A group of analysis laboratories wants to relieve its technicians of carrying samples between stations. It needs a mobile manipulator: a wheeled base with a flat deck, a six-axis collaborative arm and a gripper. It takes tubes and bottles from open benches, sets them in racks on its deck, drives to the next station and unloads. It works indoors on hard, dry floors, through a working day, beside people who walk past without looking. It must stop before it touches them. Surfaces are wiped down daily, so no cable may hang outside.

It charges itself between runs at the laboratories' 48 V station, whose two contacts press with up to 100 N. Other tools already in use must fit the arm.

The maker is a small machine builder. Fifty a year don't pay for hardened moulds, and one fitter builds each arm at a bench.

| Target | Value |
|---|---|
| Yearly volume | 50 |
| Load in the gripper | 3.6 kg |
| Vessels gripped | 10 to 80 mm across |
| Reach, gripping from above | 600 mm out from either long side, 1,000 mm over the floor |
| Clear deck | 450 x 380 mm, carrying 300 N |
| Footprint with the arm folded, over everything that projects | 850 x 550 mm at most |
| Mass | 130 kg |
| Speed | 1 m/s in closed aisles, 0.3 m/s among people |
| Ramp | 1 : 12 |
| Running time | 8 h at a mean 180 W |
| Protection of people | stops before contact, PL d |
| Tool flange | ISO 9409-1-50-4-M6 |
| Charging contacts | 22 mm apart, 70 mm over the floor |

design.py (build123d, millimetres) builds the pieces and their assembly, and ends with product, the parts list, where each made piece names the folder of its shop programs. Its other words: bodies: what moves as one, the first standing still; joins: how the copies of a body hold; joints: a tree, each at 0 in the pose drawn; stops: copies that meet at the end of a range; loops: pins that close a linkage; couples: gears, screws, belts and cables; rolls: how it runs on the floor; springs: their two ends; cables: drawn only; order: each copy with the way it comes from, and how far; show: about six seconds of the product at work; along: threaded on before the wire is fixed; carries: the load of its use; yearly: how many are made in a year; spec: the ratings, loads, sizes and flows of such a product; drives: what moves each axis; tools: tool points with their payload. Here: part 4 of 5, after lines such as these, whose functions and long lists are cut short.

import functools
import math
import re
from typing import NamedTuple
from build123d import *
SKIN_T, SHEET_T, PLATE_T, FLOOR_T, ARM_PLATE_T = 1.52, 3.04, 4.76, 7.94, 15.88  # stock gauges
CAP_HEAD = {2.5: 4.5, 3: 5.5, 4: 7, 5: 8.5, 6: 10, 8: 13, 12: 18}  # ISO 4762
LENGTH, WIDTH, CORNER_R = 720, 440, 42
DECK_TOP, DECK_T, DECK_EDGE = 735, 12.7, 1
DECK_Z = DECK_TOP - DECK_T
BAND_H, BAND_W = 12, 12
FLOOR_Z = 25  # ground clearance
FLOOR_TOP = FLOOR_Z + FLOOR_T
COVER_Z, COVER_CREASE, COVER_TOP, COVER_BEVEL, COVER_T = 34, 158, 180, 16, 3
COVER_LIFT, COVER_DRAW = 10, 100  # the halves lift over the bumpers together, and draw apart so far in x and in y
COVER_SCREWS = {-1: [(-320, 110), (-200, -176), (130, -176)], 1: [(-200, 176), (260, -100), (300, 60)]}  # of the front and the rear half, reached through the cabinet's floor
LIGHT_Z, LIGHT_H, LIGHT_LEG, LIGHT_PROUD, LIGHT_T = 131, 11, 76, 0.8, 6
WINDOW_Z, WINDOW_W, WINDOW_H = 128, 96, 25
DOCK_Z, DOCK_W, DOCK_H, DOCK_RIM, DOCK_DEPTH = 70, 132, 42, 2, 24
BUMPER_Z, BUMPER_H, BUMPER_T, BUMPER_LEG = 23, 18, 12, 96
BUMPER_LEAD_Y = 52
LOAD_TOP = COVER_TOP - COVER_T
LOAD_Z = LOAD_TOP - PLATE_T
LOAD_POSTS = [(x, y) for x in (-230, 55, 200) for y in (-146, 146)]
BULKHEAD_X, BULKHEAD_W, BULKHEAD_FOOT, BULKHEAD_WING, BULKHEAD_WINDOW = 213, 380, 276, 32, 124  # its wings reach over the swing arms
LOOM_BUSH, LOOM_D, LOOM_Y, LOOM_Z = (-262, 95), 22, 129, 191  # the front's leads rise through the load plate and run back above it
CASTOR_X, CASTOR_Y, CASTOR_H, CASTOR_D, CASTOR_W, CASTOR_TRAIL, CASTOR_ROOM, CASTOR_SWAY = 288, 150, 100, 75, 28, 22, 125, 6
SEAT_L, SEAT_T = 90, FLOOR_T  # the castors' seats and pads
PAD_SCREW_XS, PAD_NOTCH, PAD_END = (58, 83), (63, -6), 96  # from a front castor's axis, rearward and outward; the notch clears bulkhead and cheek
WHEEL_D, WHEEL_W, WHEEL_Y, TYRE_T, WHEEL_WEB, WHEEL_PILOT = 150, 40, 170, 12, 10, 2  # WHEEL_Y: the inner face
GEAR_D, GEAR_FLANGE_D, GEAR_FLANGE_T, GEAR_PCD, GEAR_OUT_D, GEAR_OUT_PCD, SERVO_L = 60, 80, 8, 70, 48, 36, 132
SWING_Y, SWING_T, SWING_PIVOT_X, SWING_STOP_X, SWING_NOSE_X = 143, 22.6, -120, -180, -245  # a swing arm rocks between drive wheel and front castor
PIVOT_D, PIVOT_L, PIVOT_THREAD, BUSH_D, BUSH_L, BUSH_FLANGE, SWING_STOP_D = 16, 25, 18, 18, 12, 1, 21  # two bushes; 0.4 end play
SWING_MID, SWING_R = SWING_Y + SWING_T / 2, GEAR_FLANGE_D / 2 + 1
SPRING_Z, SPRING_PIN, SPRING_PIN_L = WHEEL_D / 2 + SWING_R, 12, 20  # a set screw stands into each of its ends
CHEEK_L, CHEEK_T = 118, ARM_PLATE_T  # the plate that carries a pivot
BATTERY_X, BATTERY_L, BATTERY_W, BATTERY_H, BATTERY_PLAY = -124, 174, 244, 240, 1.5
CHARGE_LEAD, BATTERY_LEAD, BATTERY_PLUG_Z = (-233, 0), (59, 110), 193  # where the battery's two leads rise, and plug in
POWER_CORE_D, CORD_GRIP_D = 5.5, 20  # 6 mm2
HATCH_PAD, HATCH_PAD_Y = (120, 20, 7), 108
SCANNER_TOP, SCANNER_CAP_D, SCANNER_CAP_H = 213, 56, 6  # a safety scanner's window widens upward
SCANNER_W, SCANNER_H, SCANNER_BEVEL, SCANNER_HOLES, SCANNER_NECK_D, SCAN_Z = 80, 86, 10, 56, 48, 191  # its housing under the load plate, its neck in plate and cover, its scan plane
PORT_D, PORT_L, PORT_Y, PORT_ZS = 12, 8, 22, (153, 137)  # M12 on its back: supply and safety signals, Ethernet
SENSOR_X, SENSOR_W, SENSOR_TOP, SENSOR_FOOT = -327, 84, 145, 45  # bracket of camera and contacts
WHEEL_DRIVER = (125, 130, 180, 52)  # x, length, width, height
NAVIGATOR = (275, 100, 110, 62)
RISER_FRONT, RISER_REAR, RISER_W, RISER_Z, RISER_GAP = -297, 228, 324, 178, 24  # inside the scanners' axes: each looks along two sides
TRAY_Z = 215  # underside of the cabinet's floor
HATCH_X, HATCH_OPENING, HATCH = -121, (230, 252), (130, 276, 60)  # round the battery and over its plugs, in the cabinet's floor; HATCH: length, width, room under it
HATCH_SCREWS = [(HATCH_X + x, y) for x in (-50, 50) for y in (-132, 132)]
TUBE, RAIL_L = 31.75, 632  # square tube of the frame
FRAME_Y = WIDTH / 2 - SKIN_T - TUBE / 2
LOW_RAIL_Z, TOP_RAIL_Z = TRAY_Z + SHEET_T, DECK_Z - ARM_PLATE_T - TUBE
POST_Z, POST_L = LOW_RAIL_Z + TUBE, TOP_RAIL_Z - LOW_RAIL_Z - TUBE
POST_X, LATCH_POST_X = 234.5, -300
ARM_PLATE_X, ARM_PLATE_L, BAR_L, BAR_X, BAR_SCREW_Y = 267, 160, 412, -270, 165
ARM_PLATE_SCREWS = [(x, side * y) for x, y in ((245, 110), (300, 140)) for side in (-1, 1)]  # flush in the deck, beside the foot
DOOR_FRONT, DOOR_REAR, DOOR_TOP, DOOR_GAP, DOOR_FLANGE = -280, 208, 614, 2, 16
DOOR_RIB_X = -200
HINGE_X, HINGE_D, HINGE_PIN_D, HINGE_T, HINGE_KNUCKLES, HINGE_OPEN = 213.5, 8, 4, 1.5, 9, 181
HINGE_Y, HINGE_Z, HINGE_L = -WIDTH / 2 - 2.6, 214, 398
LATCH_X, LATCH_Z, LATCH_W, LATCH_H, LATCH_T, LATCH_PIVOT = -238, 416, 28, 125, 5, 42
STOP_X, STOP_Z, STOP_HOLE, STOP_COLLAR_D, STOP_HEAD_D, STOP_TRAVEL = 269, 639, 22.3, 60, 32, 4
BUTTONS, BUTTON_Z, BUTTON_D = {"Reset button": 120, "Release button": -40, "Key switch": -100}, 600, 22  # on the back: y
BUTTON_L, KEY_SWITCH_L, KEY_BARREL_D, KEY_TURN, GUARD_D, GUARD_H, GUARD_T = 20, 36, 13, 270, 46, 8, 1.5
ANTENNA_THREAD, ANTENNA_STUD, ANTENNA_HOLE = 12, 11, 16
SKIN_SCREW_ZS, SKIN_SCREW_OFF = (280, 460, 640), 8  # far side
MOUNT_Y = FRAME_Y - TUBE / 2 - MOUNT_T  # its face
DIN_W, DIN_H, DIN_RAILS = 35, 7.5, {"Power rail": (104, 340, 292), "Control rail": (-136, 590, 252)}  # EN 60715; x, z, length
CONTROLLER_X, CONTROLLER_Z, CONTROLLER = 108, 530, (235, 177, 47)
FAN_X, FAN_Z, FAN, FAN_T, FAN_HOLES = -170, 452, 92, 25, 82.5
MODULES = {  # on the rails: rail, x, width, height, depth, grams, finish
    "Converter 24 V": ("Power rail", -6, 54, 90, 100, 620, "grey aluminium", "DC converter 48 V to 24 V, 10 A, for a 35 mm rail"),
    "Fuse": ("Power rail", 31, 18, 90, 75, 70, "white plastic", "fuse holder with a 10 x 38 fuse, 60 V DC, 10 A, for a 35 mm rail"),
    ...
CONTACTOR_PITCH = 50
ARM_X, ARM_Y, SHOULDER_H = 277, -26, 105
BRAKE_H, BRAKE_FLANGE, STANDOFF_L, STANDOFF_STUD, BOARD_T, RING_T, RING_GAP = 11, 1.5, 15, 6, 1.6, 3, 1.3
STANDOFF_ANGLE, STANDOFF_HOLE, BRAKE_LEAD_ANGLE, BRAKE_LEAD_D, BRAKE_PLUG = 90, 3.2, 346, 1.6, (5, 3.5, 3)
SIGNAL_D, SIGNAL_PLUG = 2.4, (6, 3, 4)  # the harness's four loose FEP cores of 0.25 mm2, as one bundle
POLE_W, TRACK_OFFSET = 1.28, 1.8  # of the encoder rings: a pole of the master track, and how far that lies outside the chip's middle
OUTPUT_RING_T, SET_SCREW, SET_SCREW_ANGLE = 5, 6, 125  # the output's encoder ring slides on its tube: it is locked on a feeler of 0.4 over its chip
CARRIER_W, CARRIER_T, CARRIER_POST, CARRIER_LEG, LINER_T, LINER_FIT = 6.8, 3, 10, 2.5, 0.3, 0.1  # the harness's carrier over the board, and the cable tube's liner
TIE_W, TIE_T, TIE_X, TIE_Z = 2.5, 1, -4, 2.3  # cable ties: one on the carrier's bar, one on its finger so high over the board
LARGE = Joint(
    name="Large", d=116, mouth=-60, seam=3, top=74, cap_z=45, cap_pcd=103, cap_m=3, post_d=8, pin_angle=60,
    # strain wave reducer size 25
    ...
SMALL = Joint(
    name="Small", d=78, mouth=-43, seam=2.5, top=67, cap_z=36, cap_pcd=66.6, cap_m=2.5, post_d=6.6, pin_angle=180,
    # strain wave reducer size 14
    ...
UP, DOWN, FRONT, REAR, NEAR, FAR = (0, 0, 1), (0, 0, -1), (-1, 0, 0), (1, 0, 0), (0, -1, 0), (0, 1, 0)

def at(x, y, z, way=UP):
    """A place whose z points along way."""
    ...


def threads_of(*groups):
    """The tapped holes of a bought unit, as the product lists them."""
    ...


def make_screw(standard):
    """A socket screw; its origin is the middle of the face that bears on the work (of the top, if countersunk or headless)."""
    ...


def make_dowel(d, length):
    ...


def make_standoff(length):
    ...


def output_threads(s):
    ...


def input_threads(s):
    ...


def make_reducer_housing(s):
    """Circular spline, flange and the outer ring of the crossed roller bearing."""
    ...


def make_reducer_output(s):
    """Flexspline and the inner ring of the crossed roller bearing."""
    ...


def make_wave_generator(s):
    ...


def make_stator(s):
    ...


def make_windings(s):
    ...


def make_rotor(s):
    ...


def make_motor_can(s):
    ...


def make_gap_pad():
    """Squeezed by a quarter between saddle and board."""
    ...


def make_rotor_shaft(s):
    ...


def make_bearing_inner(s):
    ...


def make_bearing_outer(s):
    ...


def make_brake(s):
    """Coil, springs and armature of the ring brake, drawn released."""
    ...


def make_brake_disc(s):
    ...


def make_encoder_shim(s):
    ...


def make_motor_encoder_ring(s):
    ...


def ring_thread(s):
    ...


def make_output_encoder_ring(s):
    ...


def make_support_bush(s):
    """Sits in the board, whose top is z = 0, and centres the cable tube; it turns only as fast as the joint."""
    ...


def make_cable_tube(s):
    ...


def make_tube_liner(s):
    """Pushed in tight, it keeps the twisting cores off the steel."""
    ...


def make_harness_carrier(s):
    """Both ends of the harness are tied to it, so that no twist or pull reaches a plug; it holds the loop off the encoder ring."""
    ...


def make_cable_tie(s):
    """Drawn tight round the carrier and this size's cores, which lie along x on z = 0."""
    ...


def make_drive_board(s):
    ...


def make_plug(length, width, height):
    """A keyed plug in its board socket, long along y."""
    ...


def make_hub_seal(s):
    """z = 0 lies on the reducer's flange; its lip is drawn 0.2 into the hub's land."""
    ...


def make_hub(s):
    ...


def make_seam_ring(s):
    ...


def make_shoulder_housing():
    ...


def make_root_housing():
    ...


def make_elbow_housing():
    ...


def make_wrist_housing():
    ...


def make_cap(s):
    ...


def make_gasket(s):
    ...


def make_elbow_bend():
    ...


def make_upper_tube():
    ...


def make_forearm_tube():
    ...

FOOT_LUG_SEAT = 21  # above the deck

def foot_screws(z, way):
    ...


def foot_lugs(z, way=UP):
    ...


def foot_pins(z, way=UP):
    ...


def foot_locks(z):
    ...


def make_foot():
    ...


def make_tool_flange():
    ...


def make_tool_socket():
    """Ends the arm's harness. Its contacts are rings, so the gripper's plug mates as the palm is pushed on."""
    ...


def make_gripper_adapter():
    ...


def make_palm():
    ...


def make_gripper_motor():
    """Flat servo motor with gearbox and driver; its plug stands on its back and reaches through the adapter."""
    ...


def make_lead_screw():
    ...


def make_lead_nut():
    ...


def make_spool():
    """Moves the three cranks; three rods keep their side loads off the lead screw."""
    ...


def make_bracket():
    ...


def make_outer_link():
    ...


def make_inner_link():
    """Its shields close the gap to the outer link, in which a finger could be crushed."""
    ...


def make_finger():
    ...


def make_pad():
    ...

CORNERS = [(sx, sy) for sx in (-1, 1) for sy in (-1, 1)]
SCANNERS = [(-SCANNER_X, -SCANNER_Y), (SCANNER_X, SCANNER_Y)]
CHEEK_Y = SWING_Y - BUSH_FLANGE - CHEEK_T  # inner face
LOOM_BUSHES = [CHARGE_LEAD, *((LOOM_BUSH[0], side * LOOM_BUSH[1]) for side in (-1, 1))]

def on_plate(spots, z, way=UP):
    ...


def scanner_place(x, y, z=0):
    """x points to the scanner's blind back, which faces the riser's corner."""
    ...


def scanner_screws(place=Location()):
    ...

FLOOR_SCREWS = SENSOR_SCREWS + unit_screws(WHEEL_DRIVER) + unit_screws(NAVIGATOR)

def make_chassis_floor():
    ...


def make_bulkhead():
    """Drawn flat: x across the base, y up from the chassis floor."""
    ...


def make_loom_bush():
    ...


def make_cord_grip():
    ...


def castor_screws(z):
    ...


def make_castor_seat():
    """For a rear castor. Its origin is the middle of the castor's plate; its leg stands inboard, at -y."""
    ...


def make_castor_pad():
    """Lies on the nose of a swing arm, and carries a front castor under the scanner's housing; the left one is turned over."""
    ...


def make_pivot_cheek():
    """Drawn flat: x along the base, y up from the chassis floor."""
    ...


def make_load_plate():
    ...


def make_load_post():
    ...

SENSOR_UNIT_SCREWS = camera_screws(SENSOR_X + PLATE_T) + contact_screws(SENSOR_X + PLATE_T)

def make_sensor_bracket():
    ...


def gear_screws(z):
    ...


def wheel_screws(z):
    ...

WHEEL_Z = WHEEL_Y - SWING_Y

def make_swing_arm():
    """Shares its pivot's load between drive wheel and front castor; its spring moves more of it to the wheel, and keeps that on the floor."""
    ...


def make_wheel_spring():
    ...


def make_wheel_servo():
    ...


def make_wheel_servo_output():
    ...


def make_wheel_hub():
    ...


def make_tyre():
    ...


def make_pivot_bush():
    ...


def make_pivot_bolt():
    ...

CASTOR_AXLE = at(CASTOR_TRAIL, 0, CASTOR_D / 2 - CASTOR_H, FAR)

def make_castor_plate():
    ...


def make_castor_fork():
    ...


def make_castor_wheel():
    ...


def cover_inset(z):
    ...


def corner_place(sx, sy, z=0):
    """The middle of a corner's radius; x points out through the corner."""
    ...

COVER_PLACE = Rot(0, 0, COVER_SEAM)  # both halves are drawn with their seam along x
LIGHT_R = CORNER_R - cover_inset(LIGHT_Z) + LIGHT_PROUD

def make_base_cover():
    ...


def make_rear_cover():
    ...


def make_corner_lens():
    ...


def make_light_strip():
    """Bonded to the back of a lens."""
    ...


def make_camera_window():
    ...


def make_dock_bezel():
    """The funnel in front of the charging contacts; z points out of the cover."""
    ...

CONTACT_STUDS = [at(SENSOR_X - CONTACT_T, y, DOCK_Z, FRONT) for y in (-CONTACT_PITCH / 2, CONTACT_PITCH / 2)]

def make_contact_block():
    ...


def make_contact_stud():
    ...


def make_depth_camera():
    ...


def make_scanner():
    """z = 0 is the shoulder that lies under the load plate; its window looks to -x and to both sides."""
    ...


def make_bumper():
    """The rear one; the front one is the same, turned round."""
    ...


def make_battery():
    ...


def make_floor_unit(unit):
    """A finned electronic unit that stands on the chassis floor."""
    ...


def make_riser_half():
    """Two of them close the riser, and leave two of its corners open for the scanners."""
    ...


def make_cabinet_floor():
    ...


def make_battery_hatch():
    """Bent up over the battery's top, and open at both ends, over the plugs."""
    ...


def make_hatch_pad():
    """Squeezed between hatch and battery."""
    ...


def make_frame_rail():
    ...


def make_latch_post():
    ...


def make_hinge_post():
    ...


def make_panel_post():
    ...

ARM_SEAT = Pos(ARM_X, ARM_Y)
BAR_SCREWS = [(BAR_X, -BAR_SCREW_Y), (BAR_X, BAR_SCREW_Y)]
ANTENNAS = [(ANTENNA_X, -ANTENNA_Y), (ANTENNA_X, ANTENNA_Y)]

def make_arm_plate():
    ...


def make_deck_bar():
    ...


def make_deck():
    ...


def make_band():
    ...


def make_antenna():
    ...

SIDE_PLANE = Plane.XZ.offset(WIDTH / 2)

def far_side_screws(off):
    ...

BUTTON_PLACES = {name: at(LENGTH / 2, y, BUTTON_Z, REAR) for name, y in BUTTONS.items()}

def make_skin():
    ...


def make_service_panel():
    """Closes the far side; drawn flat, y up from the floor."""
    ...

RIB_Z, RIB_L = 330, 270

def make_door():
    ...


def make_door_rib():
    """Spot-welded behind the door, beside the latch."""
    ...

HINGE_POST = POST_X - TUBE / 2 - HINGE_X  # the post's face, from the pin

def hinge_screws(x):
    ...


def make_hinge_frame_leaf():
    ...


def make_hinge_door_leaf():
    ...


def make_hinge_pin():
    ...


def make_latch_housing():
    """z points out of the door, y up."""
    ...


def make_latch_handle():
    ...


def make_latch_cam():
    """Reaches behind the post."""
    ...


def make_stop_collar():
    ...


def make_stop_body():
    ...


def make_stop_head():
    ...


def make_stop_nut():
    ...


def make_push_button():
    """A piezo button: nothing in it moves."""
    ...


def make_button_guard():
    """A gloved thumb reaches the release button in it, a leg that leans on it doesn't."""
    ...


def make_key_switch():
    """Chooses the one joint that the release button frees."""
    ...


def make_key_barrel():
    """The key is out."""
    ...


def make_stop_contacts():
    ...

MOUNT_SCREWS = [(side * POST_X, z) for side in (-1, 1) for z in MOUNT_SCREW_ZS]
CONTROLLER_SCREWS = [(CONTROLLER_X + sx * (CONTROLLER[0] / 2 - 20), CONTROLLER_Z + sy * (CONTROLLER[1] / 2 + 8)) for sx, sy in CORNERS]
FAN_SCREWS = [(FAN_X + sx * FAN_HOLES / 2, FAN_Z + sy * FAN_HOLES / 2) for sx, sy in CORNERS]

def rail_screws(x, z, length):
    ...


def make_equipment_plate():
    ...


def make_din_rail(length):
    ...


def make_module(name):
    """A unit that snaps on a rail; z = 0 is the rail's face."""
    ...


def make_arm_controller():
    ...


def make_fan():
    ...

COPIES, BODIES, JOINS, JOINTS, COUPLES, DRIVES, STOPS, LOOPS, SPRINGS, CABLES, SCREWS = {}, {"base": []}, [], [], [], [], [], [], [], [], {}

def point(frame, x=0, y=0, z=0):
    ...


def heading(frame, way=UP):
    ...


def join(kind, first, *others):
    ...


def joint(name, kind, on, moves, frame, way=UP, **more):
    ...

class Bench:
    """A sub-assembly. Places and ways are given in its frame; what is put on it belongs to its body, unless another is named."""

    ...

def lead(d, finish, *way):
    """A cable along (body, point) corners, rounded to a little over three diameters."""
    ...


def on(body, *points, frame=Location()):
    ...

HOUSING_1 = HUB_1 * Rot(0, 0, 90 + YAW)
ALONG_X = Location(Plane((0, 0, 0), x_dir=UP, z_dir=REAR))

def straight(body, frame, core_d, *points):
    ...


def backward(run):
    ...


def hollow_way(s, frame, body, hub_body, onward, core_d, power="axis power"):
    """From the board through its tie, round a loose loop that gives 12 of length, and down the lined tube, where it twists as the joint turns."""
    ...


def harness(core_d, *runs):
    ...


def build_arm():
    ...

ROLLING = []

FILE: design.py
def fit_wheel_drive(base, side, hand):
    swing, wheel = f"{hand} swing arm", f"{hand} wheel"
    axle = Location(Plane((0, side * SWING_Y, WHEEL_D / 2), x_dir=(-side, 0, 0), z_dir=(0, side, 0)))
    across = lambda x, z: at(x, side * (SWING_Y + z), WHEEL_D / 2, (0, side, 0))
    drive = Bench(f"{hand} drive", swing)
    arm = drive.put("Swing arm", Location(Plane((0, side * SWING_MID + SWING_T / 2, WHEEL_D / 2), x_dir=REAR, z_dir=NEAR)))
    for place in (across(SWING_PIVOT_X, 0), across(SWING_PIVOT_X, SWING_T) * Rot(180, 0, 0)):
        join("press", arm, drive.put("Pivot bush", place, way=heading(place, DOWN), travel=30))
    servo, output = drive.unit(("Wheel servo", axle, None), ("Wheel servo output", axle, wheel), way=(0, -side, 0), travel=40)
    drive.screw("Cap", 4, 30, [axle * p for p in gear_screws(SWING_T)])
    drive.put("Castor pad", Pos(-CASTOR_X, side * CASTOR_Y, CASTOR_H + SEAT_T / 2) * Rot(90 - 90 * side, 0, 0) * Pos(0, 0, -SEAT_T / 2))
    drive.screw("Cap", 8, 20, on_plate([(x - CASTOR_X, side * SWING_MID) for x in PAD_SCREW_XS], CASTOR_H + SEAT_T))
    low, high = (0, side * SWING_MID, SPRING_Z), (0, side * SWING_MID, LOAD_Z)
    drive.screw("Set", SPRING_PIN, SPRING_PIN_L, [Pos(low) * Pos(0, 0, SPRING_PIN_L / 2)])
    SPRINGS.append({"copy": drive.put("Wheel spring", Pos(low), travel=20), "from": [swing, low], "to": ["base", high]})  # it goes in tied short
    base.take(drive, way=(0, side, 0), travel=230)
    base.screw("Set", SPRING_PIN, SPRING_PIN_L, [Pos(high) * Pos(0, 0, PLATE_T)])
    base.put("Pivot bolt", across(SWING_PIVOT_X, -BUSH_FLANGE), way=(0, side, 0), travel=90)
    stop, = base.screw("Cap", 8, 10, [across(SWING_STOP_X, -BUSH_FLANGE)])
    rim = Bench(wheel, wheel, axle * Pos(0, 0, WHEEL_Z))
    hub, tyre = rim.put("Wheel hub"), rim.put("Tyre", travel=50)
    join("glue", hub, tyre)
    base.take(rim, path=[(0, side * (WHEEL_PILOT + 0.4), 0), (0, 0, -WHEEL_D)])
    base.screw("Cap", 5, 16, [rim.frame * p for p in wheel_screws(WHEEL_WEB)], wheel)
    play = round(math.degrees((SWING_STOP_D - CAP_HEAD[8] - 0.1) / 2 / (SWING_PIVOT_X - SWING_STOP_X)), 1)
    joint(swing, "hinge", "base", swing, Pos(SWING_PIVOT_X, side * SWING_MID, WHEEL_D / 2), FAR, range=[-play, play], holds_by="load")
    joint(wheel, "hinge", swing, wheel, Pos(rim.frame.position), FAR)
    STOPS.extend({"joint": swing, "at": end, "between": [arm, stop]} for end in (-play, play))
    DRIVES.append({"joint": wheel, "by": [servo, output], "rated": 12, "peak": 30, "speed": 900, "brake": True})
    ROLLING.append([wheel, tyre])
    y = side * (SWING_Y - 82)
    lead(7, "orange plastic", *on(swing, (0, y, WHEEL_D / 2 + GEAR_D / 2 + 7), (0, y, 140)), *on("base", (74, y, 140), (74, y, FLOOR_TOP + WHEEL_DRIVER[3])))


def fit_castor(base, sx, sy, carrier):
    k, place = CORNERS.index((sx, sy)) + 1, Pos(sx * CASTOR_X, sy * CASTOR_Y, CASTOR_H) * Rot(0, 0, 90 - 90 * sx)
    fork, wheel = f"castor {k}", f"castor wheel {k}"
    *_, tread = base.unit(("Castor plate", place, carrier), ("Castor fork", place, fork), ("Castor wheel", place * CASTOR_AXLE, wheel), way=DOWN, travel=110)
    base.screw("Button", 6, 10, [place * p for p in castor_screws(-2.5)], carrier)
    joint(fork, "hinge", carrier, fork, place)
    joint(wheel, "hinge", fork, wheel, Pos((place * CASTOR_AXLE).position), FAR)
    ROLLING.append([wheel, tread])


def build_base():
    chassis = Bench("chassis", "base")
    floor = chassis.put("Chassis floor", Pos(0, 0, FLOOR_Z))
    bulkheads = chassis.unit(*[("Bulkhead", Location(Plane((x, 0, FLOOR_TOP), x_dir=FAR, z_dir=REAR)), None) for x in (-BULKHEAD_X - PLATE_T, BULKHEAD_X)], travel=30)
    seats = chassis.unit(*[("Castor seat", Pos(CASTOR_X, side * CASTOR_Y, CASTOR_H) * Rot(0, 0, 90 - 90 * side), None) for side in (-1, 1)])
    cheeks = chassis.unit(*[("Pivot cheek", Location(Plane((0, y, FLOOR_TOP), x_dir=REAR, z_dir=NEAR)), None) for y in (-CHEEK_Y, CHEEK_Y + CHEEK_T)], travel=160)
    plate = chassis.put("Load plate", Pos(0, 0, LOAD_Z))
    posts = chassis.unit(*[("Load post", Pos(x, y, LOAD_TOP), None) for x, y in LOAD_POSTS])
    join("weld", floor, *bulkheads, *seats, *cheeks)  # MIG fillets
    join("weld", bulkheads[0], *cheeks)
    join("weld", plate, *bulkheads, *posts)

    base = Bench("robot", "base")
    base.take(chassis)
    for x, y in LOOM_BUSHES:
        join("snap", base.put("Loom bush", Pos(x, y, LOAD_TOP)), plate)
    base.put("Navigation controller", Pos(0, 0, FLOOR_TOP), path=[(0, 0, 30), (WHEEL_DRIVER[0] - NAVIGATOR[0], 0, 0), (0, 0, 200)])
    base.put("Wheel driver", Pos(0, 0, FLOOR_TOP), travel=200)
    sensors = Bench("sensors", "base")
    sensors.put("Sensor bracket")
    sensors.put("Depth camera", way=FRONT)
    contacts = sensors.unit(("Contact block", Location(), None), *[("Contact stud", place, None) for place in CONTACT_STUDS], way=FRONT)
    join("press", *contacts)  # the block is sold with its studs fixed in it
    sensors.screw("Cap", 3, 10, SENSOR_UNIT_SCREWS)
    base.take(sensors, way=FRONT, travel=100)
    base.screw("Sunk", 4, 12, on_plate(FLOOR_SCREWS, FLOOR_Z, DOWN))
    for side, hand in ((-1, "left"), (1, "right")):
        fit_wheel_drive(base, side, hand)
        fit_castor(base, -1, side, f"{hand} swing arm")
        fit_castor(base, 1, side, "base")
    for x, y in SCANNERS:
        base.put("Scanner", scanner_place(x, y, LOAD_Z), way=(0, math.copysign(1, y), 0), travel=100)
        base.screw("Sunk", 4, 12, scanner_screws(scanner_place(x, y, LOAD_TOP)))
    join("glue", floor, *[base.put("Bumper", Pos(0, 0, BUMPER_Z) * Rot(0, 0, turn), way=way, travel=130) for turn, way in ((0, REAR), (180, FRONT))])
    return base


def fit_cover(robot):
    """It goes on, and comes off, with the cabinet in place. A light at the seam is bonded to one half, and ends in the slot of the other."""
    halves = {side: robot.put(piece, COVER_PLACE, path=[(0, 0, COVER_LIFT), (side * 3 * COVER_DRAW, side * 3 * COVER_DRAW, 0)]) for side, piece in ((1, "Rear cover"), (-1, "Base cover"))}
    for x, y in COVER_SCREWS[1] + COVER_SCREWS[-1]:
        robot.screw("White button", 4, 8, [at(x, y, COVER_TOP)], then=[(0, 0, 70), (-x, -y, 0), (0, -450, 0)])
    for k, (sx, sy) in enumerate(CORNERS, 1):
        light = Bench(f"light {k}", "base", corner_place(sx, sy, LIGHT_Z))
        lens, strip = light.put("Corner lens"), light.put("Light strip", way=FRONT)
        join("glue", lens, strip, halves[sy])
        robot.take(light, way=(sx, sy, 0), travel=70)
    front = lambda z: Location(Plane((cover_inset(z) - LENGTH / 2, 0, z), x_dir=NEAR, z_dir=FRONT))
    join("glue", halves[-1], robot.put("Camera window", front(WINDOW_Z) * Pos(0, 0, -COVER_T), way=FRONT))
    join("snap", robot.put("Dock bezel", front(DOCK_Z - DOCK_H / 2) * Pos(0, DOCK_H / 2), way=FRONT), halves[-1])


EQUIPMENT = Location(Plane.XZ.offset(-MOUNT_Y))
DOOR_FACE = Location(SIDE_PLANE)


def build_equipment():
    bench = Bench("equipment", "base", EQUIPMENT)
    bench.put("Equipment plate")
    rails = {}
    for name, (x, z, length) in DIN_RAILS.items():
        rails[name] = bench.put(name, Pos(x, z))
        bench.screw("Button", 4, 6, on_plate(rail_screws(x, z, length), 1))
    bench.put("Arm controller", Pos(CONTROLLER_X, CONTROLLER_Z))
    bench.screw("Button", 4, 8, on_plate(CONTROLLER_SCREWS, 2))
    bench.put("Fan", Pos(FAN_X, FAN_Z))
    bench.screw("Cap", 4, 30, on_plate(FAN_SCREWS, FAN_T))
    for name, (rail, x, *_) in MODULES.items():
        for k in range(2 if name == "Contactor" else 1):
            join("snap", bench.put(name, Pos(x + k * CONTACTOR_PITCH, DIN_RAILS[rail][1], DIN_H)), rails[rail])
    return bench


def fit_battery(robot):
    """It goes in through the doorway and straight down through the cabinet's floor; the hatch holds it."""
    out = (0, -450, 0)
    robot.put("Battery", Pos(BATTERY_X, 0, FLOOR_TOP), path=[(0, 0, POST_Z + 2 - FLOOR_TOP), out])
    hatch = Bench("hatch", "base", Pos(0, 0, TRAY_Z + SHEET_T))
    pads = [("Hatch pad", Pos(BATTERY_X, side * HATCH_PAD_Y, HATCH[2] - HATCH_PAD[2]), None) for side in (-1, 1)]
    join("glue", hatch.put("Battery hatch"), *hatch.unit(*pads, way=DOWN))
    robot.take(hatch, path=[(0, 0, 80), out])
    robot.screw("Button", 3, 6, on_plate(HATCH_SCREWS, TRAY_Z + SHEET_T + SKIN_T), then=[(0, 0, 90), out])


def build_cabinet(robot):
    frame = Bench("frame", "base")
    floor = frame.put("Cabinet floor", Pos(0, 0, TRAY_Z))
    join("weld", floor, *frame.unit(*[("Riser half", Pos((RISER_FRONT + RISER_REAR) / 2, 0, RISER_Z) * Rot(0, 0, turn), None) for turn in (0, 180)], way=DOWN))
    rails = lambda z: frame.unit(*[("Frame rail", Pos(-RAIL_L / 2, y, z + TUBE / 2) * ALONG_X, None) for y in (-FRAME_Y, FRAME_Y)])
    low = rails(LOW_RAIL_Z)
    posts = frame.unit(*[(piece, Pos(x, y, POST_Z), None) for piece, x, y in (("Latch post", LATCH_POST_X, -FRAME_Y), ("Hinge post", POST_X, -FRAME_Y), ("Panel post", -POST_X, FRAME_Y), ("Panel post", POST_X, FRAME_Y))])
    top = rails(TOP_RAIL_Z)
    plates = frame.unit(("Arm plate", Pos(0, 0, DECK_Z - ARM_PLATE_T), None), ("Deck bar", Pos(BAR_X, 0, DECK_Z - ARM_PLATE_T), None))
    join("weld", floor, *low)  # MIG fillets
    for k in (0, 1):
        join("weld", low[k], *posts[2 * k:2 * k + 2])
        join("weld", top[k], *posts[2 * k:2 * k + 2], *plates)
    robot.take(frame)
    robot.screw("Cap", 8, 16, on_plate(LOAD_POSTS, TRAY_Z + SHEET_T))
    join("snap", robot.put("Cord grip", Pos(*BATTERY_LEAD, TRAY_Z + SHEET_T)), floor)
    robot.take(build_equipment(), path=[(0, -100, 0), (650, 0, 0)])
    robot.screw("Button", 4, 10, [EQUIPMENT * p for p in on_plate(MOUNT_SCREWS, 0)], then=[(0, -150, 0), (650, 0, 0)])
    pin = Pos(HINGE_X, HINGE_Y, HINGE_Z)
    frame_leaf = robot.put("Hinge frame leaf", pin, way=FRONT)
    robot.screw("Button", 4, 6, [pin * p for p in hinge_screws(HINGE_POST - HINGE_T)], then=[(0, -100, 0)])
    robot.put("Skin", travel=530)
    robot.screw("White button", 4, 6, far_side_screws(SKIN_SCREW_OFF))
    fit_cover(robot)

    stop = DOOR_FACE * Pos(STOP_X, STOP_Z)
    collar = robot.put("Stop collar", stop, way=NEAR)
    button = robot.unit(("Stop button body", stop, None), ("Stop button head", stop, "stop button"), way=NEAR)
    from_above = [(0, 60, 0), (-200, 0, 0), (0, 0, 200)]
    robot.put("Stop button nut", stop * Pos(0, 0, -SKIN_T - 6), path=from_above)
    robot.put("Stop button contacts", stop, path=from_above)
    joint("stop button", "slide", "base", "stop button", stop, DOWN, range=[0, STOP_TRAVEL], holds_by=button)
    reset, release, key = BUTTON_PLACES.values()
    robot.put("Reset button", reset, way=REAR)
    robot.put("Button guard", release, way=REAR)
    robot.put("Release button", release * Pos(0, 0, GUARD_T), way=REAR)
    lock = robot.unit(("Key switch", key, None), ("Key barrel", key, "key switch"), way=REAR)
    joint("key switch", "hinge", "base", "key switch", key, DOWN, range=[0, KEY_TURN], holds_by=lock)
    for nut, place in (("Button nut", reset), ("Button nut", release), ("Key switch nut", key)):
        robot.put(nut, place * Pos(0, 0, -SKIN_T - 6), path=[(-KEY_SWITCH_L, 0, 0), (-200, 0, 0), (0, 0, 200)])

    deck = Bench("deck", "base", Pos(0, 0, DECK_Z))
    slab = deck.put("Deck")
    join("glue", slab, deck.put("Band", Pos(0, 0, -BAND_H), way=DOWN))  # elastic adhesive
    join("press", slab, *deck.unit(*[("Dowel 6x24", ARM_SEAT * p, None) for p in foot_pins(0.3)]))
    deck.unit(*[("Antenna", Pos(x, y, DECK_T), None) for x, y in ANTENNAS])
    robot.take(deck)
    through_doorway = [(0, 0, -100), (0, -450, 0)]
    robot.screw("Sunk", 5, 25, on_plate(ARM_PLATE_SCREWS, DECK_TOP))
    robot.screw("Cap", 6, 22, on_plate(BAR_SCREWS, DECK_Z - ARM_PLATE_T, DOWN), then=through_doorway)
    robot.take(build_arm())
    for seat in foot_lugs(DECK_TOP + FOOT_LUG_SEAT):
        robot.screw("Cap", 6, 30, [ARM_SEAT * seat], then=[(math.copysign(200, seat.position.X), 0, 0)])
    robot.screw("White set", 4, 5, [ARM_SEAT * p for p in foot_locks(DECK_TOP)])
    robot.screw("Cap", 8, 40, [ARM_SEAT * p for p in foot_screws(DECK_Z - ARM_PLATE_T, DOWN)], then=[(-200, 0, 0), *through_doorway])
    fit_battery(robot)

    door, latch = Bench("door", "door"), DOOR_FACE * Pos(LATCH_X, LATCH_Z)
    spindle = latch * Pos(0, LATCH_PIVOT)
    sheet = door.put("Door")
    rib = door.put("Door rib", Pos(DOOR_RIB_X, SKIN_T - WIDTH / 2, RIB_Z), way=FAR)
    leaf = door.put("Hinge door leaf", pin, way=REAR)
    join("weld", sheet, rib, leaf)  # spot welds
    case, handle = door.unit(("Latch housing", latch, None), ("Latch handle", spindle, "latch"), way=NEAR)
    join("snap", case, sheet)
    cam = door.put("Latch cam", spindle, "latch", way=FAR)
    robot.take(door, way=NEAR, turn={"at": (DOOR_FRONT, -WIDTH / 2, 0), "axis": DOWN, "angle": 30})  # the cam goes in first, behind its post
    join("press", frame_leaf, robot.put("Hinge pin", pin, travel=HINGE_L))
    joint("door", "hinge", "base", "door", pin, range=[0, HINGE_OPEN], after={"latch": 90}, holds_by=[cam, posts[0]])
    joint("latch", "hinge", "door", "latch", spindle, range=[0, 90], holds_by=[handle, case])
    STOPS.extend([{"joint": "door", "at": 0, "between": [sheet, low[0]]}, {"joint": "door", "at": HINGE_OPEN, "between": [sheet, collar]}])
    robot.put("Service panel", Location(Plane.XZ.offset(-WIDTH / 2)), way=FAR)
    robot.screw("White button", 4, 6, far_side_screws(-SKIN_SCREW_OFF))


def terminal(name, end, dx=0, y=140):
    """A terminal on the top (end = 1) or the bottom (-1) of a unit on a rail."""
    rail, x, _, height, *_ = MODULES[name]
    return x + dx, y, DIN_RAILS[rail][1] + end * height / 2


def wire(d, finish, *points):
    lead(d, finish, *on("base", *points))


def link(start, end, z):
    """From one terminal to another, over or under them at the height z."""
    return start, (*start[:2], z), (*end[:2], z), end


def pair(*points, across=FAR):
    """Plus and minus of 6 mm2, side by side."""
    for side, finish in ((-1, "red plastic"), (1, "black plastic")):
        wire(POWER_CORE_D, finish, *[tuple(Vector(p) + Vector(across) * side * (POWER_CORE_D / 2 + 0.15)) for p in points])


def lay_cables():
    # Each cable has all the cores of its circuit, and is tied to frame or plate near each end; the ties are left out
    control, low_voltage, signal, safety = "red plastic", "blue plastic", "black plastic", "yellow plastic"
    controller_bottom, controller_top = CONTROLLER_Z - CONTROLLER[1] / 2, CONTROLLER_Z + CONTROLLER[1] / 2
    nav_x, nav_l, _, nav_h = NAVIGATOR
    driver_x, driver_l, _, driver_h = WHEEL_DRIVER
    nav_top, driver_top, second = FLOOR_TOP + nav_h, FLOOR_TOP + driver_h, CONTACTOR_PITCH
    # 48 V
    pair((SENSOR_X, 0, DOCK_Z), (*CHARGE_LEAD, DOCK_Z), (*CHARGE_LEAD, BATTERY_PLUG_Z), (BATTERY_X - BATTERY_L / 2, 0, BATTERY_PLUG_Z))
    pair((BATTERY_X + BATTERY_L / 2, BATTERY_LEAD[1], BATTERY_PLUG_Z), (*BATTERY_LEAD, BATTERY_PLUG_Z), terminal("Isolator", -1, 0, BATTERY_LEAD[1]))
    pair(*link(terminal("Isolator", 1), terminal("Contactor", 1), 410))
    pair(*link(terminal("Contactor", -1), terminal("Contactor", -1, second), 270))
    pair(terminal("Contactor", 1, second, 162), (terminal("Contactor", 1, second)[0], 162, controller_bottom))
    pair(*link(terminal("Contactor", 1, second, 112), (terminal("Contactor", 1, second)[0], 72, driver_top), 410), across=REAR)
    pair(*link(terminal("Contactor", 1, second + 4), terminal("Chopper", 1, 4), 410))
    wire(3, control, *link(terminal("Contactor", -1, second + 14), terminal("Precharge", -1), 275))
    wire(3, control, *link(terminal("Precharge", 1), terminal("Chopper", 1, 12), 405))
    wire(5, control, *link(terminal("Isolator", 1, 4, 120), terminal("Fuse", 1, 0, 120), 405))
    wire(5, control, *link(terminal("Fuse", -1), terminal("Converter 24 V", -1), 275))
    wire(5, control, *link(terminal("Converter 24 V", 1, -18, 136), terminal("Converter 12 V", -1, 0, 136), 470))  # behind the battery's way out
    wire(4, control, terminal("Converter 24 V", 1, -18, 168), terminal("Safety controller", -1, 24, 168))
    outlet, heavy = Vector(190, 160, controller_top), LARGE.core_d
    toward = Location(Plane(outlet, x_dir=(ARM_X - outlet.X, ARM_Y - outlet.Y, 0), z_dir=UP))
    span, rise = math.dist((ARM_X, ARM_Y), (outlet.X, outlet.Y)), 25
    harness(heavy, straight("base", toward, heavy, (0, 0, 0), (0, 0, rise), (span, 0, rise)), backward(hollow_way(LARGE, HOUSING_1, "shoulder", "base", toward, heavy)))
    # 24 V and 12 V
    wire(4, low_voltage, terminal("Converter 24 V", 1, -18, 158), terminal("Safety controller", -1, 24, 158))
    wire(4, low_voltage, *link(terminal("Converter 12 V", 1), terminal("Network switch", 1, 10), 660))
    wire(5, low_voltage, *link(terminal("Network switch", 1, -10, 120), terminal("Computer", 1, 0, 120), 675))
    wire(4, low_voltage, terminal("Converter 24 V", 1, -10, 145), (-16, 145, FAN_Z), (-90, 145, FAN_Z), (-105, 170, FAN_Z), (FAN_X + FAN / 2, 170, FAN_Z))
    wire(5, low_voltage, terminal("Converter 24 V", -1, 20, 110), (14, 110, 240), (45, -20, 240), (45, -20, 130), (240, -20, 130), (240, -20, nav_top))
    # network
    wire(5, signal, *link(terminal("Network switch", 1, 10, 165), (30, 165, controller_top), 660))
    port = terminal("Network switch", -1, 0, 108)
    wire(5, signal, port, (*port[:2], 510), (port[0], 15, 510), (140, 15, 510), (140, 15, 130), (240, 15, 130), (240, 15, nav_top))
    wire(4, signal, (driver_x + driver_l / 2, 0, 70), (nav_x - nav_l / 2, 0, 70))
    for (x, y), socket_y in zip(ANTENNAS, (100, 152)):
        socket = terminal("Network switch", 1, 0, socket_y)
        wire(3, signal, (x, y, DECK_TOP - ANTENNA_STUD), (x, y, 690), (socket[0], y - 12, 690) if y < 0 else (0, socket_y, 690), (*socket[:2], 690), socket)
    # stop circuit
    start = terminal("Safety controller", 1, 0, 120)
    wire(5, safety, start, (*start[:2], 672), (150, -60, 672), (STOP_X, -110, STOP_Z), (STOP_X, 47 - WIDTH / 2, STOP_Z))
    wire(6, safety, *link(terminal("Safety controller", 1, 10, 145), (12, 145, controller_top), 662))
    for y, button_y, depth in zip((110, 104, 94), BUTTONS.values(), (BUTTON_L, BUTTON_L - GUARD_T, KEY_SWITCH_L)):
        start = terminal("Safety controller", 1, -14, y)
        wire(3, safety, start, (*start[:2], 682), (310, y, 682), (310, button_y, BUTTON_Z + 20), (310, button_y, BUTTON_Z), (LENGTH / 2 - depth, button_y, BUTTON_Z))
    wire(3, safety, *link(terminal("Motion monitor", 1, 0, 130), terminal("Safety controller", 1, -22, 130), 655))
    wire(3, safety, *link(terminal("Motion monitor", 1, 0, 140), terminal("Safety controller", 1, -22, 140), 655))  # the field set, looped on to both scanners
    wire(3, safety, *link(terminal("Safety controller", -1, 26, 104), terminal("Precharge", 1, 0, 104), 438))
    wire(3, safety, *link(terminal("Safety controller", -1, 14, 112), terminal("Contactor", 1, -12, 112), 430))
    wire(3, safety, *link(terminal("Safety controller", -1, 14, 128), terminal("Contactor", 1, second - 14, 128), 434))

    def lane(k, z, start=None):
        """One of the leads from the safety controller or its neighbour, down through the well to the height z."""
        start, x, y = start or terminal("Safety controller", -1, 6 * k - 18, 100), 90 + 8 * k, 30 + 6 * k
        return [start, (*start[:2], 500), (start[0], y, 500), (x, y, 500), (x, y, z)]

    def loom(side, k, x, z):
        """From x over the load plate to the front, and down through its bush to the height z."""
        dx, dy, level = ((-4, 4, 5), (4, 4, 0), (4, -4, 10), (-4, -4, 15))[k]
        bush, top = (LOOM_BUSH[0] + dx, side * (LOOM_BUSH[1] + dy)), LOOM_Z + level
        return [(x, side * LOOM_Y, top), (-240, side * LOOM_Y, top), (*bush, top), (*bush, z)]

    def scanner_port(k, z, behind=0):
        """The mouth of a socket on the front (0) or the rear scanner (1), or a point so far behind it."""
        return point(scanner_place(*SCANNERS[k]), SCANNER_W / 2 + PORT_L + behind, PORT_Y, z)

    safe_z, data_z = PORT_ZS
    front, rear = loom(-1, 0, 90, safe_z), lane(3, 122)
    wire(5, safety, *lane(0, front[0][2]), *front, scanner_port(0, safe_z))
    wire(5, safety, *rear, (235, *rear[-1][1:]), scanner_port(1, safe_z, 30), scanner_port(1, safe_z))
    front, rear, edge = loom(1, 2, 98, 110), lane(4, 110), lambda side: [(side * x, -side * BUMPER_LEAD_Y, z) for x, z in ((332, 41), (344, 29), (LENGTH / 2, 29))]
    wire(4, safety, *lane(1, front[0][2]), *front, (LOOM_BUSH[0], BUMPER_LEAD_Y, 110), (LOOM_BUSH[0], BUMPER_LEAD_Y, 41), *edge(-1))
    wire(4, safety, *rear, (rear[-1][0], -BUMPER_LEAD_Y, 110), (332, -BUMPER_LEAD_Y, 110), *edge(1))
    wire(4, safety, *lane(2, 130), (240, lane(2, 0)[-1][1], 130), (240, lane(2, 0)[-1][1], nav_top))
    wire(5, safety, *lane(5, driver_top))
    wire(5, safety, *lane(6, driver_top, terminal("Motion monitor", -1, 0, 110)))  # both wheels' encoder signals

    # camera, scans and lights, to the navigation controller; the lights' leads have a plug behind the cover, and slack to reach it
    def from_navigator(y, x, z):
        return [(255, y, nav_top), (255, y, 140), (x, y, 140), (x, y, z)]

    camera, strip = loom(-1, 2, 175, WINDOW_Z - 6), LIGHT_R - LIGHT_T - 1.5
    wire(4, signal, *from_navigator(-28, *camera[0][::2]), *camera, (SENSOR_X - 12, -70, WINDOW_Z - 6), (SENSOR_X - 12, -43, WINDOW_Z - 6))
    scans = loom(-1, 3, 185, data_z)
    wire(4, signal, *from_navigator(-44, *scans[0][::2]), *scans, scanner_port(0, data_z))
    wire(4, signal, scanner_port(1, data_z), scanner_port(1, data_z, 25), (270, 20, data_z), (270, 20, nav_top))

    def to_light(sx, sy, from_y):
        """Between cover and scanner to the strip in a corner."""
        return [(sx * x, sy * y, LIGHT_Z) for x, y in ((346, from_y), (346, 142), (LENGTH / 2 - CORNER_R + strip, 156))]

    for side in (-1, 1):
        front = loom(side, 1, 165, LIGHT_Z)
        wire(3, low_voltage, *from_navigator(side * 36, *front[0][::2]), *front, *to_light(-1, side, abs(front[-1][1])))
        wire(3, low_voltage, (285, side * 40, nav_top), (285, side * 40, LIGHT_Z), *to_light(1, side, 40))


ROBOT = build_base()
build_cabinet(ROBOT)
lay_cables()


def copies(piece, shape):
    return [place * shape for place in COPIES[piece]]


if __name__ == "__main__":
    assembly = Compound(children=[
        *copies("Chassis floor", make_chassis_floor()),  # Chassis floor
        *copies("Bulkhead", make_bulkhead()),  # Bulkhead
        *copies("Castor seat", make_castor_seat()),  # Castor seat
        *copies("Pivot cheek", make_pivot_cheek()),  # Pivot cheek
        *copies("Load plate", make_load_plate()),  # Load plate
        *copies("Load post", make_load_post()),  # Load post
        *copies("Loom bush", make_loom_bush()),  # Loom bush
        *copies("Castor plate", make_castor_plate()),  # Castor plate
        *copies("Castor fork", make_castor_fork()),  # Castor fork
        *copies("Castor wheel", make_castor_wheel()),  # Castor wheel
        *copies("Wheel driver", make_floor_unit(WHEEL_DRIVER)),  # Wheel driver
        *copies("Navigation controller", make_floor_unit(NAVIGATOR)),  # Navigation controller
        *copies("Sensor bracket", make_sensor_bracket()),  # Sensor bracket
        *copies("Depth camera", make_depth_camera()),  # Depth camera
        *copies("Contact block", make_contact_block()),  # Contact block
        *copies("Contact stud", make_contact_stud()),  # Contact stud

        *copies("Swing arm", make_swing_arm()),  # Swing arm
        *copies("Wheel spring", make_wheel_spring()),  # Wheel spring
        *copies("Castor pad", make_castor_pad()),  # Castor pad
        *copies("Pivot bush", make_pivot_bush()),  # Pivot bush
        *copies("Wheel servo", make_wheel_servo()),  # Wheel servo
        *copies("Wheel servo output", make_wheel_servo_output()),  # Wheel servo output
        *copies("Pivot bolt", make_pivot_bolt()),  # Pivot bolt
        *copies("Wheel hub", make_wheel_hub()),  # Wheel hub
        *copies("Tyre", make_tyre()),  # Tyre
        *copies("Battery", make_battery()),  # Battery
        *copies("Hatch pad", make_hatch_pad()),  # Hatch pad
        *copies("Battery hatch", make_battery_hatch()),  # Battery hatch
        *copies("Scanner", make_scanner()),  # Scanner
        *copies("Base cover", make_base_cover()),  # Base cover
        *copies("Rear cover", make_rear_cover()),  # Rear cover
        *copies("Corner lens", make_corner_lens()),  # Corner lens
        *copies("Light strip", make_light_strip()),  # Light strip
        *copies("Camera window", make_camera_window()),  # Camera window
        *copies("Dock bezel", make_dock_bezel()),  # Dock bezel
        *copies("Bumper", make_bumper()),  # Bumper
        *copies("Cabinet floor", make_cabinet_floor()),  # Cabinet floor
        *copies("Riser half", make_riser_half()),  # Riser half
        *copies("Frame rail", make_frame_rail()),  # Frame rail
        *copies("Latch post", make_latch_post()),  # Latch post
        *copies("Hinge post", make_hinge_post()),  # Hinge post
        *copies("Panel post", make_panel_post()),  # Panel post
        *copies("Arm plate", make_arm_plate()),  # Arm plate
        *copies("Deck bar", make_deck_bar()),  # Deck bar
        *copies("Cord grip", make_cord_grip()),  # Cord grip
        *copies("Equipment plate", make_equipment_plate()),  # Equipment plate
        *copies("Power rail", make_din_rail(DIN_RAILS["Power rail"][2])),  # Power rail
        *copies("Control rail", make_din_rail(DIN_RAILS["Control rail"][2])),  # Control rail
        *copies("Arm controller", make_arm_controller()),  # Arm controller
        *copies("Fan", make_fan()),  # Fan
        *copies("Converter 12 V", make_module("Converter 12 V")),  # Converter 12 V
        *copies("Converter 24 V", make_module("Converter 24 V")),  # Converter 24 V
        *copies("Fuse", make_module("Fuse")),  # Fuse
        *copies("Isolator", make_module("Isolator")),  # Isolator
        *copies("Contactor", make_module("Contactor")),  # Contactor
        *copies("Chopper", make_module("Chopper")),  # Chopper
        *copies("Precharge", make_module("Precharge")),  # Precharge
        *copies("Computer", make_module("Computer")),  # Computer
        *copies("Network switch", make_module("Network switch")),  # Network switch
        *copies("Motion monitor", make_module("Motion monitor")),  # Motion monitor
        *copies("Safety controller", make_module("Safety controller")),  # Safety controller
        *copies("Skin", make_skin()),  # Skin
        *copies("Stop collar", make_stop_collar()),  # Stop collar
        *copies("Stop button body", make_stop_body()),  # Stop button body
        *copies("Stop button head", make_stop_head()),  # Stop button head
        *copies("Stop button nut", make_stop_nut()),  # Stop button nut
        *copies("Stop button contacts", make_stop_contacts()),  # Stop button contacts
        *copies("Reset button", make_push_button()),  # Reset button
        *copies("Release button", make_push_button()),  # Release button
        *copies("Button nut", make_stop_nut()),  # Button nut
        *copies("Button guard", make_button_guard()),  # Button guard
        *copies("Key switch", make_key_switch()),  # Key switch
        *copies("Key barrel", make_key_barrel()),  # Key barrel
        *copies("Key switch nut", make_stop_nut()),  # Key switch nut
        *copies("Deck", make_deck()),  # Deck
        *copies("Band", make_band()),  # Band
        *copies("Antenna", make_antenna()),  # Antenna
        *copies("Large reducer housing", make_reducer_housing(LARGE)),  # Large reducer housing
        *copies("Large reducer output", make_reducer_output(LARGE)),  # Large reducer output
        *copies("Large wave generator", make_wave_generator(LARGE)),  # Large wave generator
        *copies("Large rotor shaft", make_rotor_shaft(LARGE)),  # Large rotor shaft
        *copies("Large rotor", make_rotor(LARGE)),  # Large rotor
        *copies("Large motor can", make_motor_can(LARGE)),  # Large motor can
        *copies("Large bearing outer ring", make_bearing_outer(LARGE)),  # Large bearing outer ring
        *copies("Large bearing inner ring", make_bearing_inner(LARGE)),  # Large bearing inner ring
        *copies("Large stator", make_stator(LARGE)),  # Large stator
        *copies("Large windings", make_windings(LARGE)),  # Large windings
        *copies("Large brake", make_brake(LARGE)),  # Large brake
        *copies("Large brake disc", make_brake_disc(LARGE)),  # Large brake disc
        *copies("Standoff", make_standoff(STANDOFF_L)),  # Standoff
        *copies("Short standoff", make_standoff(CARRIER_POST)),  # Short standoff
        *copies("Gap pad", make_gap_pad()),  # Gap pad
        *copies("Large encoder shim", make_encoder_shim(LARGE)),  # Large encoder shim
        *copies("Large motor encoder ring", make_motor_encoder_ring(LARGE)),  # Large motor encoder ring
        *copies("Large support bush", make_support_bush(LARGE)),  # Large support bush
        *copies("Shoulder housing", make_shoulder_housing()),  # Shoulder housing
        *copies("Foot", make_foot()),  # Foot
        *copies("Large seam ring", make_seam_ring(LARGE)),  # Large seam ring
        *copies("Large hub seal", make_hub_seal(LARGE)),  # Large hub seal
        *copies("Large cable tube", make_cable_tube(LARGE)),  # Large cable tube
        *copies("Large tube liner", make_tube_liner(LARGE)),  # Large tube liner
        *copies("Large drive board", make_drive_board(LARGE)),  # Large drive board
        *copies("Large harness plug", make_plug(*LARGE.power_plug)),  # Large harness plug
        *copies("Large motor plug", make_plug(*LARGE.motor_plug)),  # Large motor plug
        *copies("Brake plug", make_plug(*BRAKE_PLUG)),  # Brake plug
        *copies("Signal plug", make_plug(*SIGNAL_PLUG)),  # Signal plug
        *copies("Large output encoder ring", make_output_encoder_ring(LARGE)),  # Large output encoder ring
        *copies("Large harness carrier", make_harness_carrier(LARGE)),  # Large harness carrier
        *copies("Large cable tie", make_cable_tie(LARGE)),  # Large cable tie
        *copies("Large cap", make_cap(LARGE)),  # Large cap
        *copies("Large gasket", make_gasket(LARGE)),  # Large gasket
        *copies("Root housing", make_root_housing()),  # Root housing
        *copies("Large hub", make_hub(LARGE)),  # Large hub
        *copies("Upper tube", make_upper_tube()),  # Upper tube
        *copies("Elbow housing", make_elbow_housing()),  # Elbow housing
        *copies("Elbow bend", make_elbow_bend()),  # Elbow bend
        *copies("Forearm tube", make_forearm_tube()),  # Forearm tube
        *copies("Small seam ring", make_seam_ring(SMALL)),  # Small seam ring
        *copies("Small reducer housing", make_reducer_housing(SMALL)),  # Small reducer housing
        *copies("Small reducer output", make_reducer_output(SMALL)),  # Small reducer output
        *copies("Small wave generator", make_wave_generator(SMALL)),  # Small wave generator
        *copies("Small rotor shaft", make_rotor_shaft(SMALL)),  # Small rotor shaft
        *copies("Small rotor", make_rotor(SMALL)),  # Small rotor
        *copies("Small motor can", make_motor_can(SMALL)),  # Small motor can
        *copies("Small bearing outer ring", make_bearing_outer(SMALL)),  # Small bearing outer ring
        *copies("Small bearing inner ring", make_bearing_inner(SMALL)),  # Small bearing inner ring
        *copies("Small stator", make_stator(SMALL)),  # Small stator
        *copies("Small windings", make_windings(SMALL)),  # Small windings
        *copies("Small brake", make_brake(SMALL)),  # Small brake
        *copies("Small brake disc", make_brake_disc(SMALL)),  # Small brake disc
        *copies("Small encoder shim", make_encoder_shim(SMALL)),  # Small encoder shim
        *copies("Small motor encoder ring", make_motor_encoder_ring(SMALL)),  # Small motor encoder ring
        *copies("Small support bush", make_support_bush(SMALL)),  # Small support bush
        *copies("Wrist housing", make_wrist_housing()),  # Wrist housing
        *copies("Small hub", make_hub(SMALL)),  # Small hub
        *copies("Small hub seal", make_hub_seal(SMALL)),  # Small hub seal
        *copies("Small cable tube", make_cable_tube(SMALL)),  # Small cable tube
        *copies("Small tube liner", make_tube_liner(SMALL)),  # Small tube liner
        *copies("Small drive board", make_drive_board(SMALL)),  # Small drive board
        *copies("Small harness plug", make_plug(*SMALL.power_plug)),  # Small harness plug
        *copies("Small motor plug", make_plug(*SMALL.motor_plug)),  # Small motor plug
        *copies("Small output encoder ring", make_output_encoder_ring(SMALL)),  # Small output encoder ring
        *copies("Small harness carrier", make_harness_carrier(SMALL)),  # Small harness carrier
        *copies("Small cable tie", make_cable_tie(SMALL)),  # Small cable tie
        *copies("Small cap", make_cap(SMALL)),  # Small cap
        *copies("Small gasket", make_gasket(SMALL)),  # Small gasket
        *copies("Tool flange", make_tool_flange()),  # Tool flange
        *copies("Tool socket", make_tool_socket()),  # Tool socket
        *copies("Gripper adapter", make_gripper_adapter()),  # Gripper adapter
        *copies("Palm", make_palm()),  # Palm
        *copies("Gripper motor", make_gripper_motor()),  # Gripper motor
        *copies("Lead screw", make_lead_screw()),  # Lead screw
        *copies("Spool", make_spool()),  # Spool
        *copies("Lead nut", make_lead_nut()),  # Lead nut
        *copies("Finger bracket", make_bracket()),  # Finger bracket
        *copies("Inner link", make_inner_link()),  # Inner link
        *copies("Outer link", make_outer_link()),  # Outer link
        *copies("Finger", make_finger()),  # Finger
        *copies("Finger pad", make_pad()),  # Finger pad
        *copies("Door", make_door()),  # Door
        *copies("Door rib", make_door_rib()),  # Door rib
        *copies("Hinge door leaf", make_hinge_door_leaf()),  # Hinge door leaf
        *copies("Hinge frame leaf", make_hinge_frame_leaf()),  # Hinge frame leaf
        *copies("Hinge pin", make_hinge_pin()),  # Hinge pin
        *copies("Latch housing", make_latch_housing()),  # Latch housing
        *copies("Latch handle", make_latch_handle()),  # Latch handle
        *copies("Latch cam", make_latch_cam()),  # Latch cam
        *copies("Service panel", make_service_panel()),  # Service panel
        *copies("Dowel 3x10", make_dowel(3, 10)),  # Dowel 3x10
        *copies("Dowel 3x12", make_dowel(3, 12)),  # Dowel 3x12
        *copies("Dowel 4x16", make_dowel(4, 16)),  # Dowel 4x16
        *copies("Dowel 4x28", make_dowel(4, 28)),  # Dowel 4x28
        *copies("Dowel 4x35", make_dowel(4, 35)),  # Dowel 4x35
        *copies("Dowel 4x8", make_dowel(4, 8)),  # Dowel 4x8
        *copies("Dowel 6x16", make_dowel(6, 16)),  # Dowel 6x16
        *copies("Dowel 6x24", make_dowel(6, 24)),  # Dowel 6x24
        *copies("Button screw M3x6", make_screw("ISO7380 M3x6")),  # Button screw M3x6
        *copies("Button screw M4x10", make_screw("ISO7380 M4x10")),  # Button screw M4x10
        *copies("Button screw M4x6", make_screw("ISO7380 M4x6")),  # Button screw M4x6
        *copies("Button screw M4x8", make_screw("ISO7380 M4x8")),  # Button screw M4x8
        *copies("Button screw M6x10", make_screw("ISO7380 M6x10")),  # Button screw M6x10
        *copies("Cap screw M2.5x25", make_screw("ISO4762 M2.5x25")),  # Cap screw M2.5x25
        *copies("Cap screw M2.5x8", make_screw("ISO4762 M2.5x8")),  # Cap screw M2.5x8
        *copies("Cap screw M3x10", make_screw("ISO4762 M3x10")),  # Cap screw M3x10
        *copies("Cap screw M3x12", make_screw("ISO4762 M3x12")),  # Cap screw M3x12
        *copies("Cap screw M3x16", make_screw("ISO4762 M3x16")),  # Cap screw M3x16
        *copies("Cap screw M3x25", make_screw("ISO4762 M3x25")),  # Cap screw M3x25
        *copies("Cap screw M3x6", make_screw("ISO4762 M3x6")),  # Cap screw M3x6
        *copies("Cap screw M3x8", make_screw("ISO4762 M3x8")),  # Cap screw M3x8
        *copies("Cap screw M4x12", make_screw("ISO4762 M4x12")),  # Cap screw M4x12
        *copies("Cap screw M4x16", make_screw("ISO4762 M4x16")),  # Cap screw M4x16
        *copies("Cap screw M4x30", make_screw("ISO4762 M4x30")),  # Cap screw M4x30
        *copies("Cap screw M5x12", make_screw("ISO4762 M5x12")),  # Cap screw M5x12
        *copies("Cap screw M5x16", make_screw("ISO4762 M5x16")),  # Cap screw M5x16
        *copies("Cap screw M6x12", make_screw("ISO4762 M6x12")),  # Cap screw M6x12
        *copies("Cap screw M6x22", make_screw("ISO4762 M6x22")),  # Cap screw M6x22
        *copies("Cap screw M6x30", make_screw("ISO4762 M6x30")),  # Cap screw M6x30
        *copies("Cap screw M8x10", make_screw("ISO4762 M8x10")),  # Cap screw M8x10
        *copies("Cap screw M8x16", make_screw("ISO4762 M8x16")),  # Cap screw M8x16
        *copies("Cap screw M8x20", make_screw("ISO4762 M8x20")),  # Cap screw M8x20
        *copies("Cap screw M8x40", make_screw("ISO4762 M8x40")),  # Cap screw M8x40
        *copies("Set screw M12x20", make_screw("ISO4026 M12x20")),  # Set screw M12x20
        *copies("Set screw M3x6", make_screw("ISO4026 M3x6")),  # Set screw M3x6
        *copies("Set screw M5x5", make_screw("ISO4026 M5x5")),  # Set screw M5x5
        *copies("Sunk screw M3x10", make_screw("ISO10642 M3x10")),  # Sunk screw M3x10
        *copies("Sunk screw M3x16", make_screw("ISO10642 M3x16")),  # Sunk screw M3x16
        *copies("Sunk screw M3x8", make_screw("ISO10642 M3x8")),  # Sunk screw M3x8
        *copies("Sunk screw M4x12", make_screw("ISO10642 M4x12")),  # Sunk screw M4x12
        *copies("Sunk screw M5x25", make_screw("ISO10642 M5x25")),  # Sunk screw M5x25
        *copies("White button screw M4x6", make_screw("ISO7380 M4x6")),  # White button screw M4x6
        *copies("White button screw M4x8", make_screw("ISO7380 M4x8")),  # White button screw M4x8
        *copies("White screw M3x10", make_screw("ISO10642 M3x10")),  # White screw M3x10
        *copies("White screw M4x10", make_screw("ISO10642 M4x10")),  # White screw M4x10
        *copies("White screw M5x12", make_screw("ISO10642 M5x12")),  # White screw M5x12
        *copies("White screw M5x16", make_screw("ISO10642 M5x16")),  # White screw M5x16
        *copies("White screw M5x20", make_screw("ISO10642 M5x20")),  # White screw M5x20
        *copies("White set screw M4x5", make_screw("ISO4026 M4x5")),  # White set screw M4x5
    ])


def made(material, finish, *names, **more):
    return {name: {"folder": name.lower().replace(" ", "_"), "material": material, "finish": finish, **more} for name in names}


def bought(what, material, finish, grams, **more):
    return {"bought": what, "material": material, "finish": finish, "grams": grams, **more}


def joint_pieces(s, reducer, motor, bearing, brake, amps, grams):
    size, steel = s.name, "bright steel"
    case, output, generator, stack, copper, magnets, coil, disc, ring = grams
    tracks = f"nonius magnet ring for an absolute encoder, {s.pole_pairs} and {s.pole_pairs - 1} pole pairs, poles {POLE_W} wide"  # so fine a field dies out within the board
    motor_ring = f"{tracks}, on a steel back, {s.ring_d} x {s.ring_bore} x {RING_T}"
    output_ring = f"{tracks}, on a steel back and an aluminium hub with one M3 hole, {s.ring_d} x {s.journal_d} x {OUTPUT_RING_T}"
    return {
        f"{size} reducer housing": bought(reducer, "alloy steel", "grey steel", case),
        f"{size} reducer output": bought(reducer, "bearing steel", steel, output, threads=threads_of(output_threads(s))),
        f"{size} wave generator": bought(reducer, "alloy steel", steel, generator, threads=threads_of(input_threads(s))),
        f"{size} stator": bought(motor, "laminated silicon steel", "steel", stack),
        f"{size} windings": bought(motor, "copper, potted", "copper", copper),
        f"{size} rotor": bought(motor, "steel ring with neodymium magnets", "nickel", magnets),
        f"{size} bearing outer ring": {"bought": bearing},
        f"{size} bearing inner ring": {"bought": bearing},
        f"{size} brake": bought(brake, "steel", "blackened steel", coil),
        f"{size} brake disc": bought(brake, "steel", steel, disc),
        f"{size} motor encoder ring": bought(motor_ring, "steel", "dark grey steel", ring),
        f"{size} output encoder ring": bought(output_ring, "steel", "dark grey steel", round(1.2 * ring), threads=threads_of(ring_thread(s))),
        f"{size} encoder shim": bought(f"laminated shim ring {s.ring_bore} x {s.ring_bore + 6} x 1.5, peels in leaves of 0.05", "stainless steel", "stainless steel", round(s.ring_bore / 15, 1)),
        f"{size} tube liner": bought(f"thin-wall PTFE sleeve {s.tube_bore} x {LINER_T}, flared at one end", "ptfe", "white plastic", round(s.tube_bore / 4, 1)),
        f"{size} cable tie": bought(f"cable tie {TIE_W} x 100", "pa6", "black plastic", 0.1),
        f"{size} support bush": bought(f"flanged polymer plain bush {s.journal_d} x {s.board_hole} x 3", "acetal (POM)", "grey plastic", 0.3),
        f"{size} hub seal": bought(f"thin-section rotary lip seal {s.land_d} x {s.recess_d} x {s.seal_w}, low friction, without garter spring", "rubber FKM", "black rubber", round(s.land_d / 20)),
        f"{size} harness plug": bought(f"keyed plug and board socket, 2 poles, {amps} A", "pa6", "yellow plastic", 1),
        f"{size} motor plug": bought(f"keyed plug and board socket, 3 poles, {amps} A" + ", and 2 signal pins" * s.saddle, "pa6", "green plastic", 1),
        **made("aluminium 6061-T6", "aluminium", f"{size} motor can"),
        **made("aluminium 6061-T6", "#55575a anodised aluminium", f"{size} hub"),
        **made("aluminium 7075-T6", "aluminium", f"{size} rotor shaft"),
        **made("stainless steel 304", "stainless steel", f"{size} cable tube"),
        **made("acetal (POM)", "black plastic", f"{size} seam ring"),
        **made("FR4", "green", f"{size} drive board"),
        **made("PA12", WHITE, f"{size} cap"),
        **made("PA12", "white plastic", f"{size} harness carrier"),
        **made("foam", "#d5d7da rubber", f"{size} gasket"),  # closed-cell EPDM
    }


WHITE, BLACK, BLACK_ANODISED = "#f2f3f5 paint", "#1b1b1d paint", "#1d1d1f anodised aluminium"
SCANNER = (f"safety laser scanner IEC 61496 type 3, PL d, {SCANNER_W} x {SCANNER_W} x {SCANNER_H}, 24 V, 4 W, 270 degrees, scan plane {SCAN_Z - SCANNER_TOP + SCANNER_H} over its base, protective field 3 m, "
           "resolution 70, 80 ms, with a two-channel safety output, two input pairs for four field sets and scan data on Ethernet")
WHEEL_SERVO = "wheel servo motor 48 V, 200 W, 3000 rpm, with safety sine-cosine encoder, power-off brake 1 N m with a latching hand release lever, and 20 to 1 planetary gearbox with flange output"
CASTOR = "swivel castor, top plate 74 x 74, 75 x 28 polyurethane, 100 high, 120 kg"
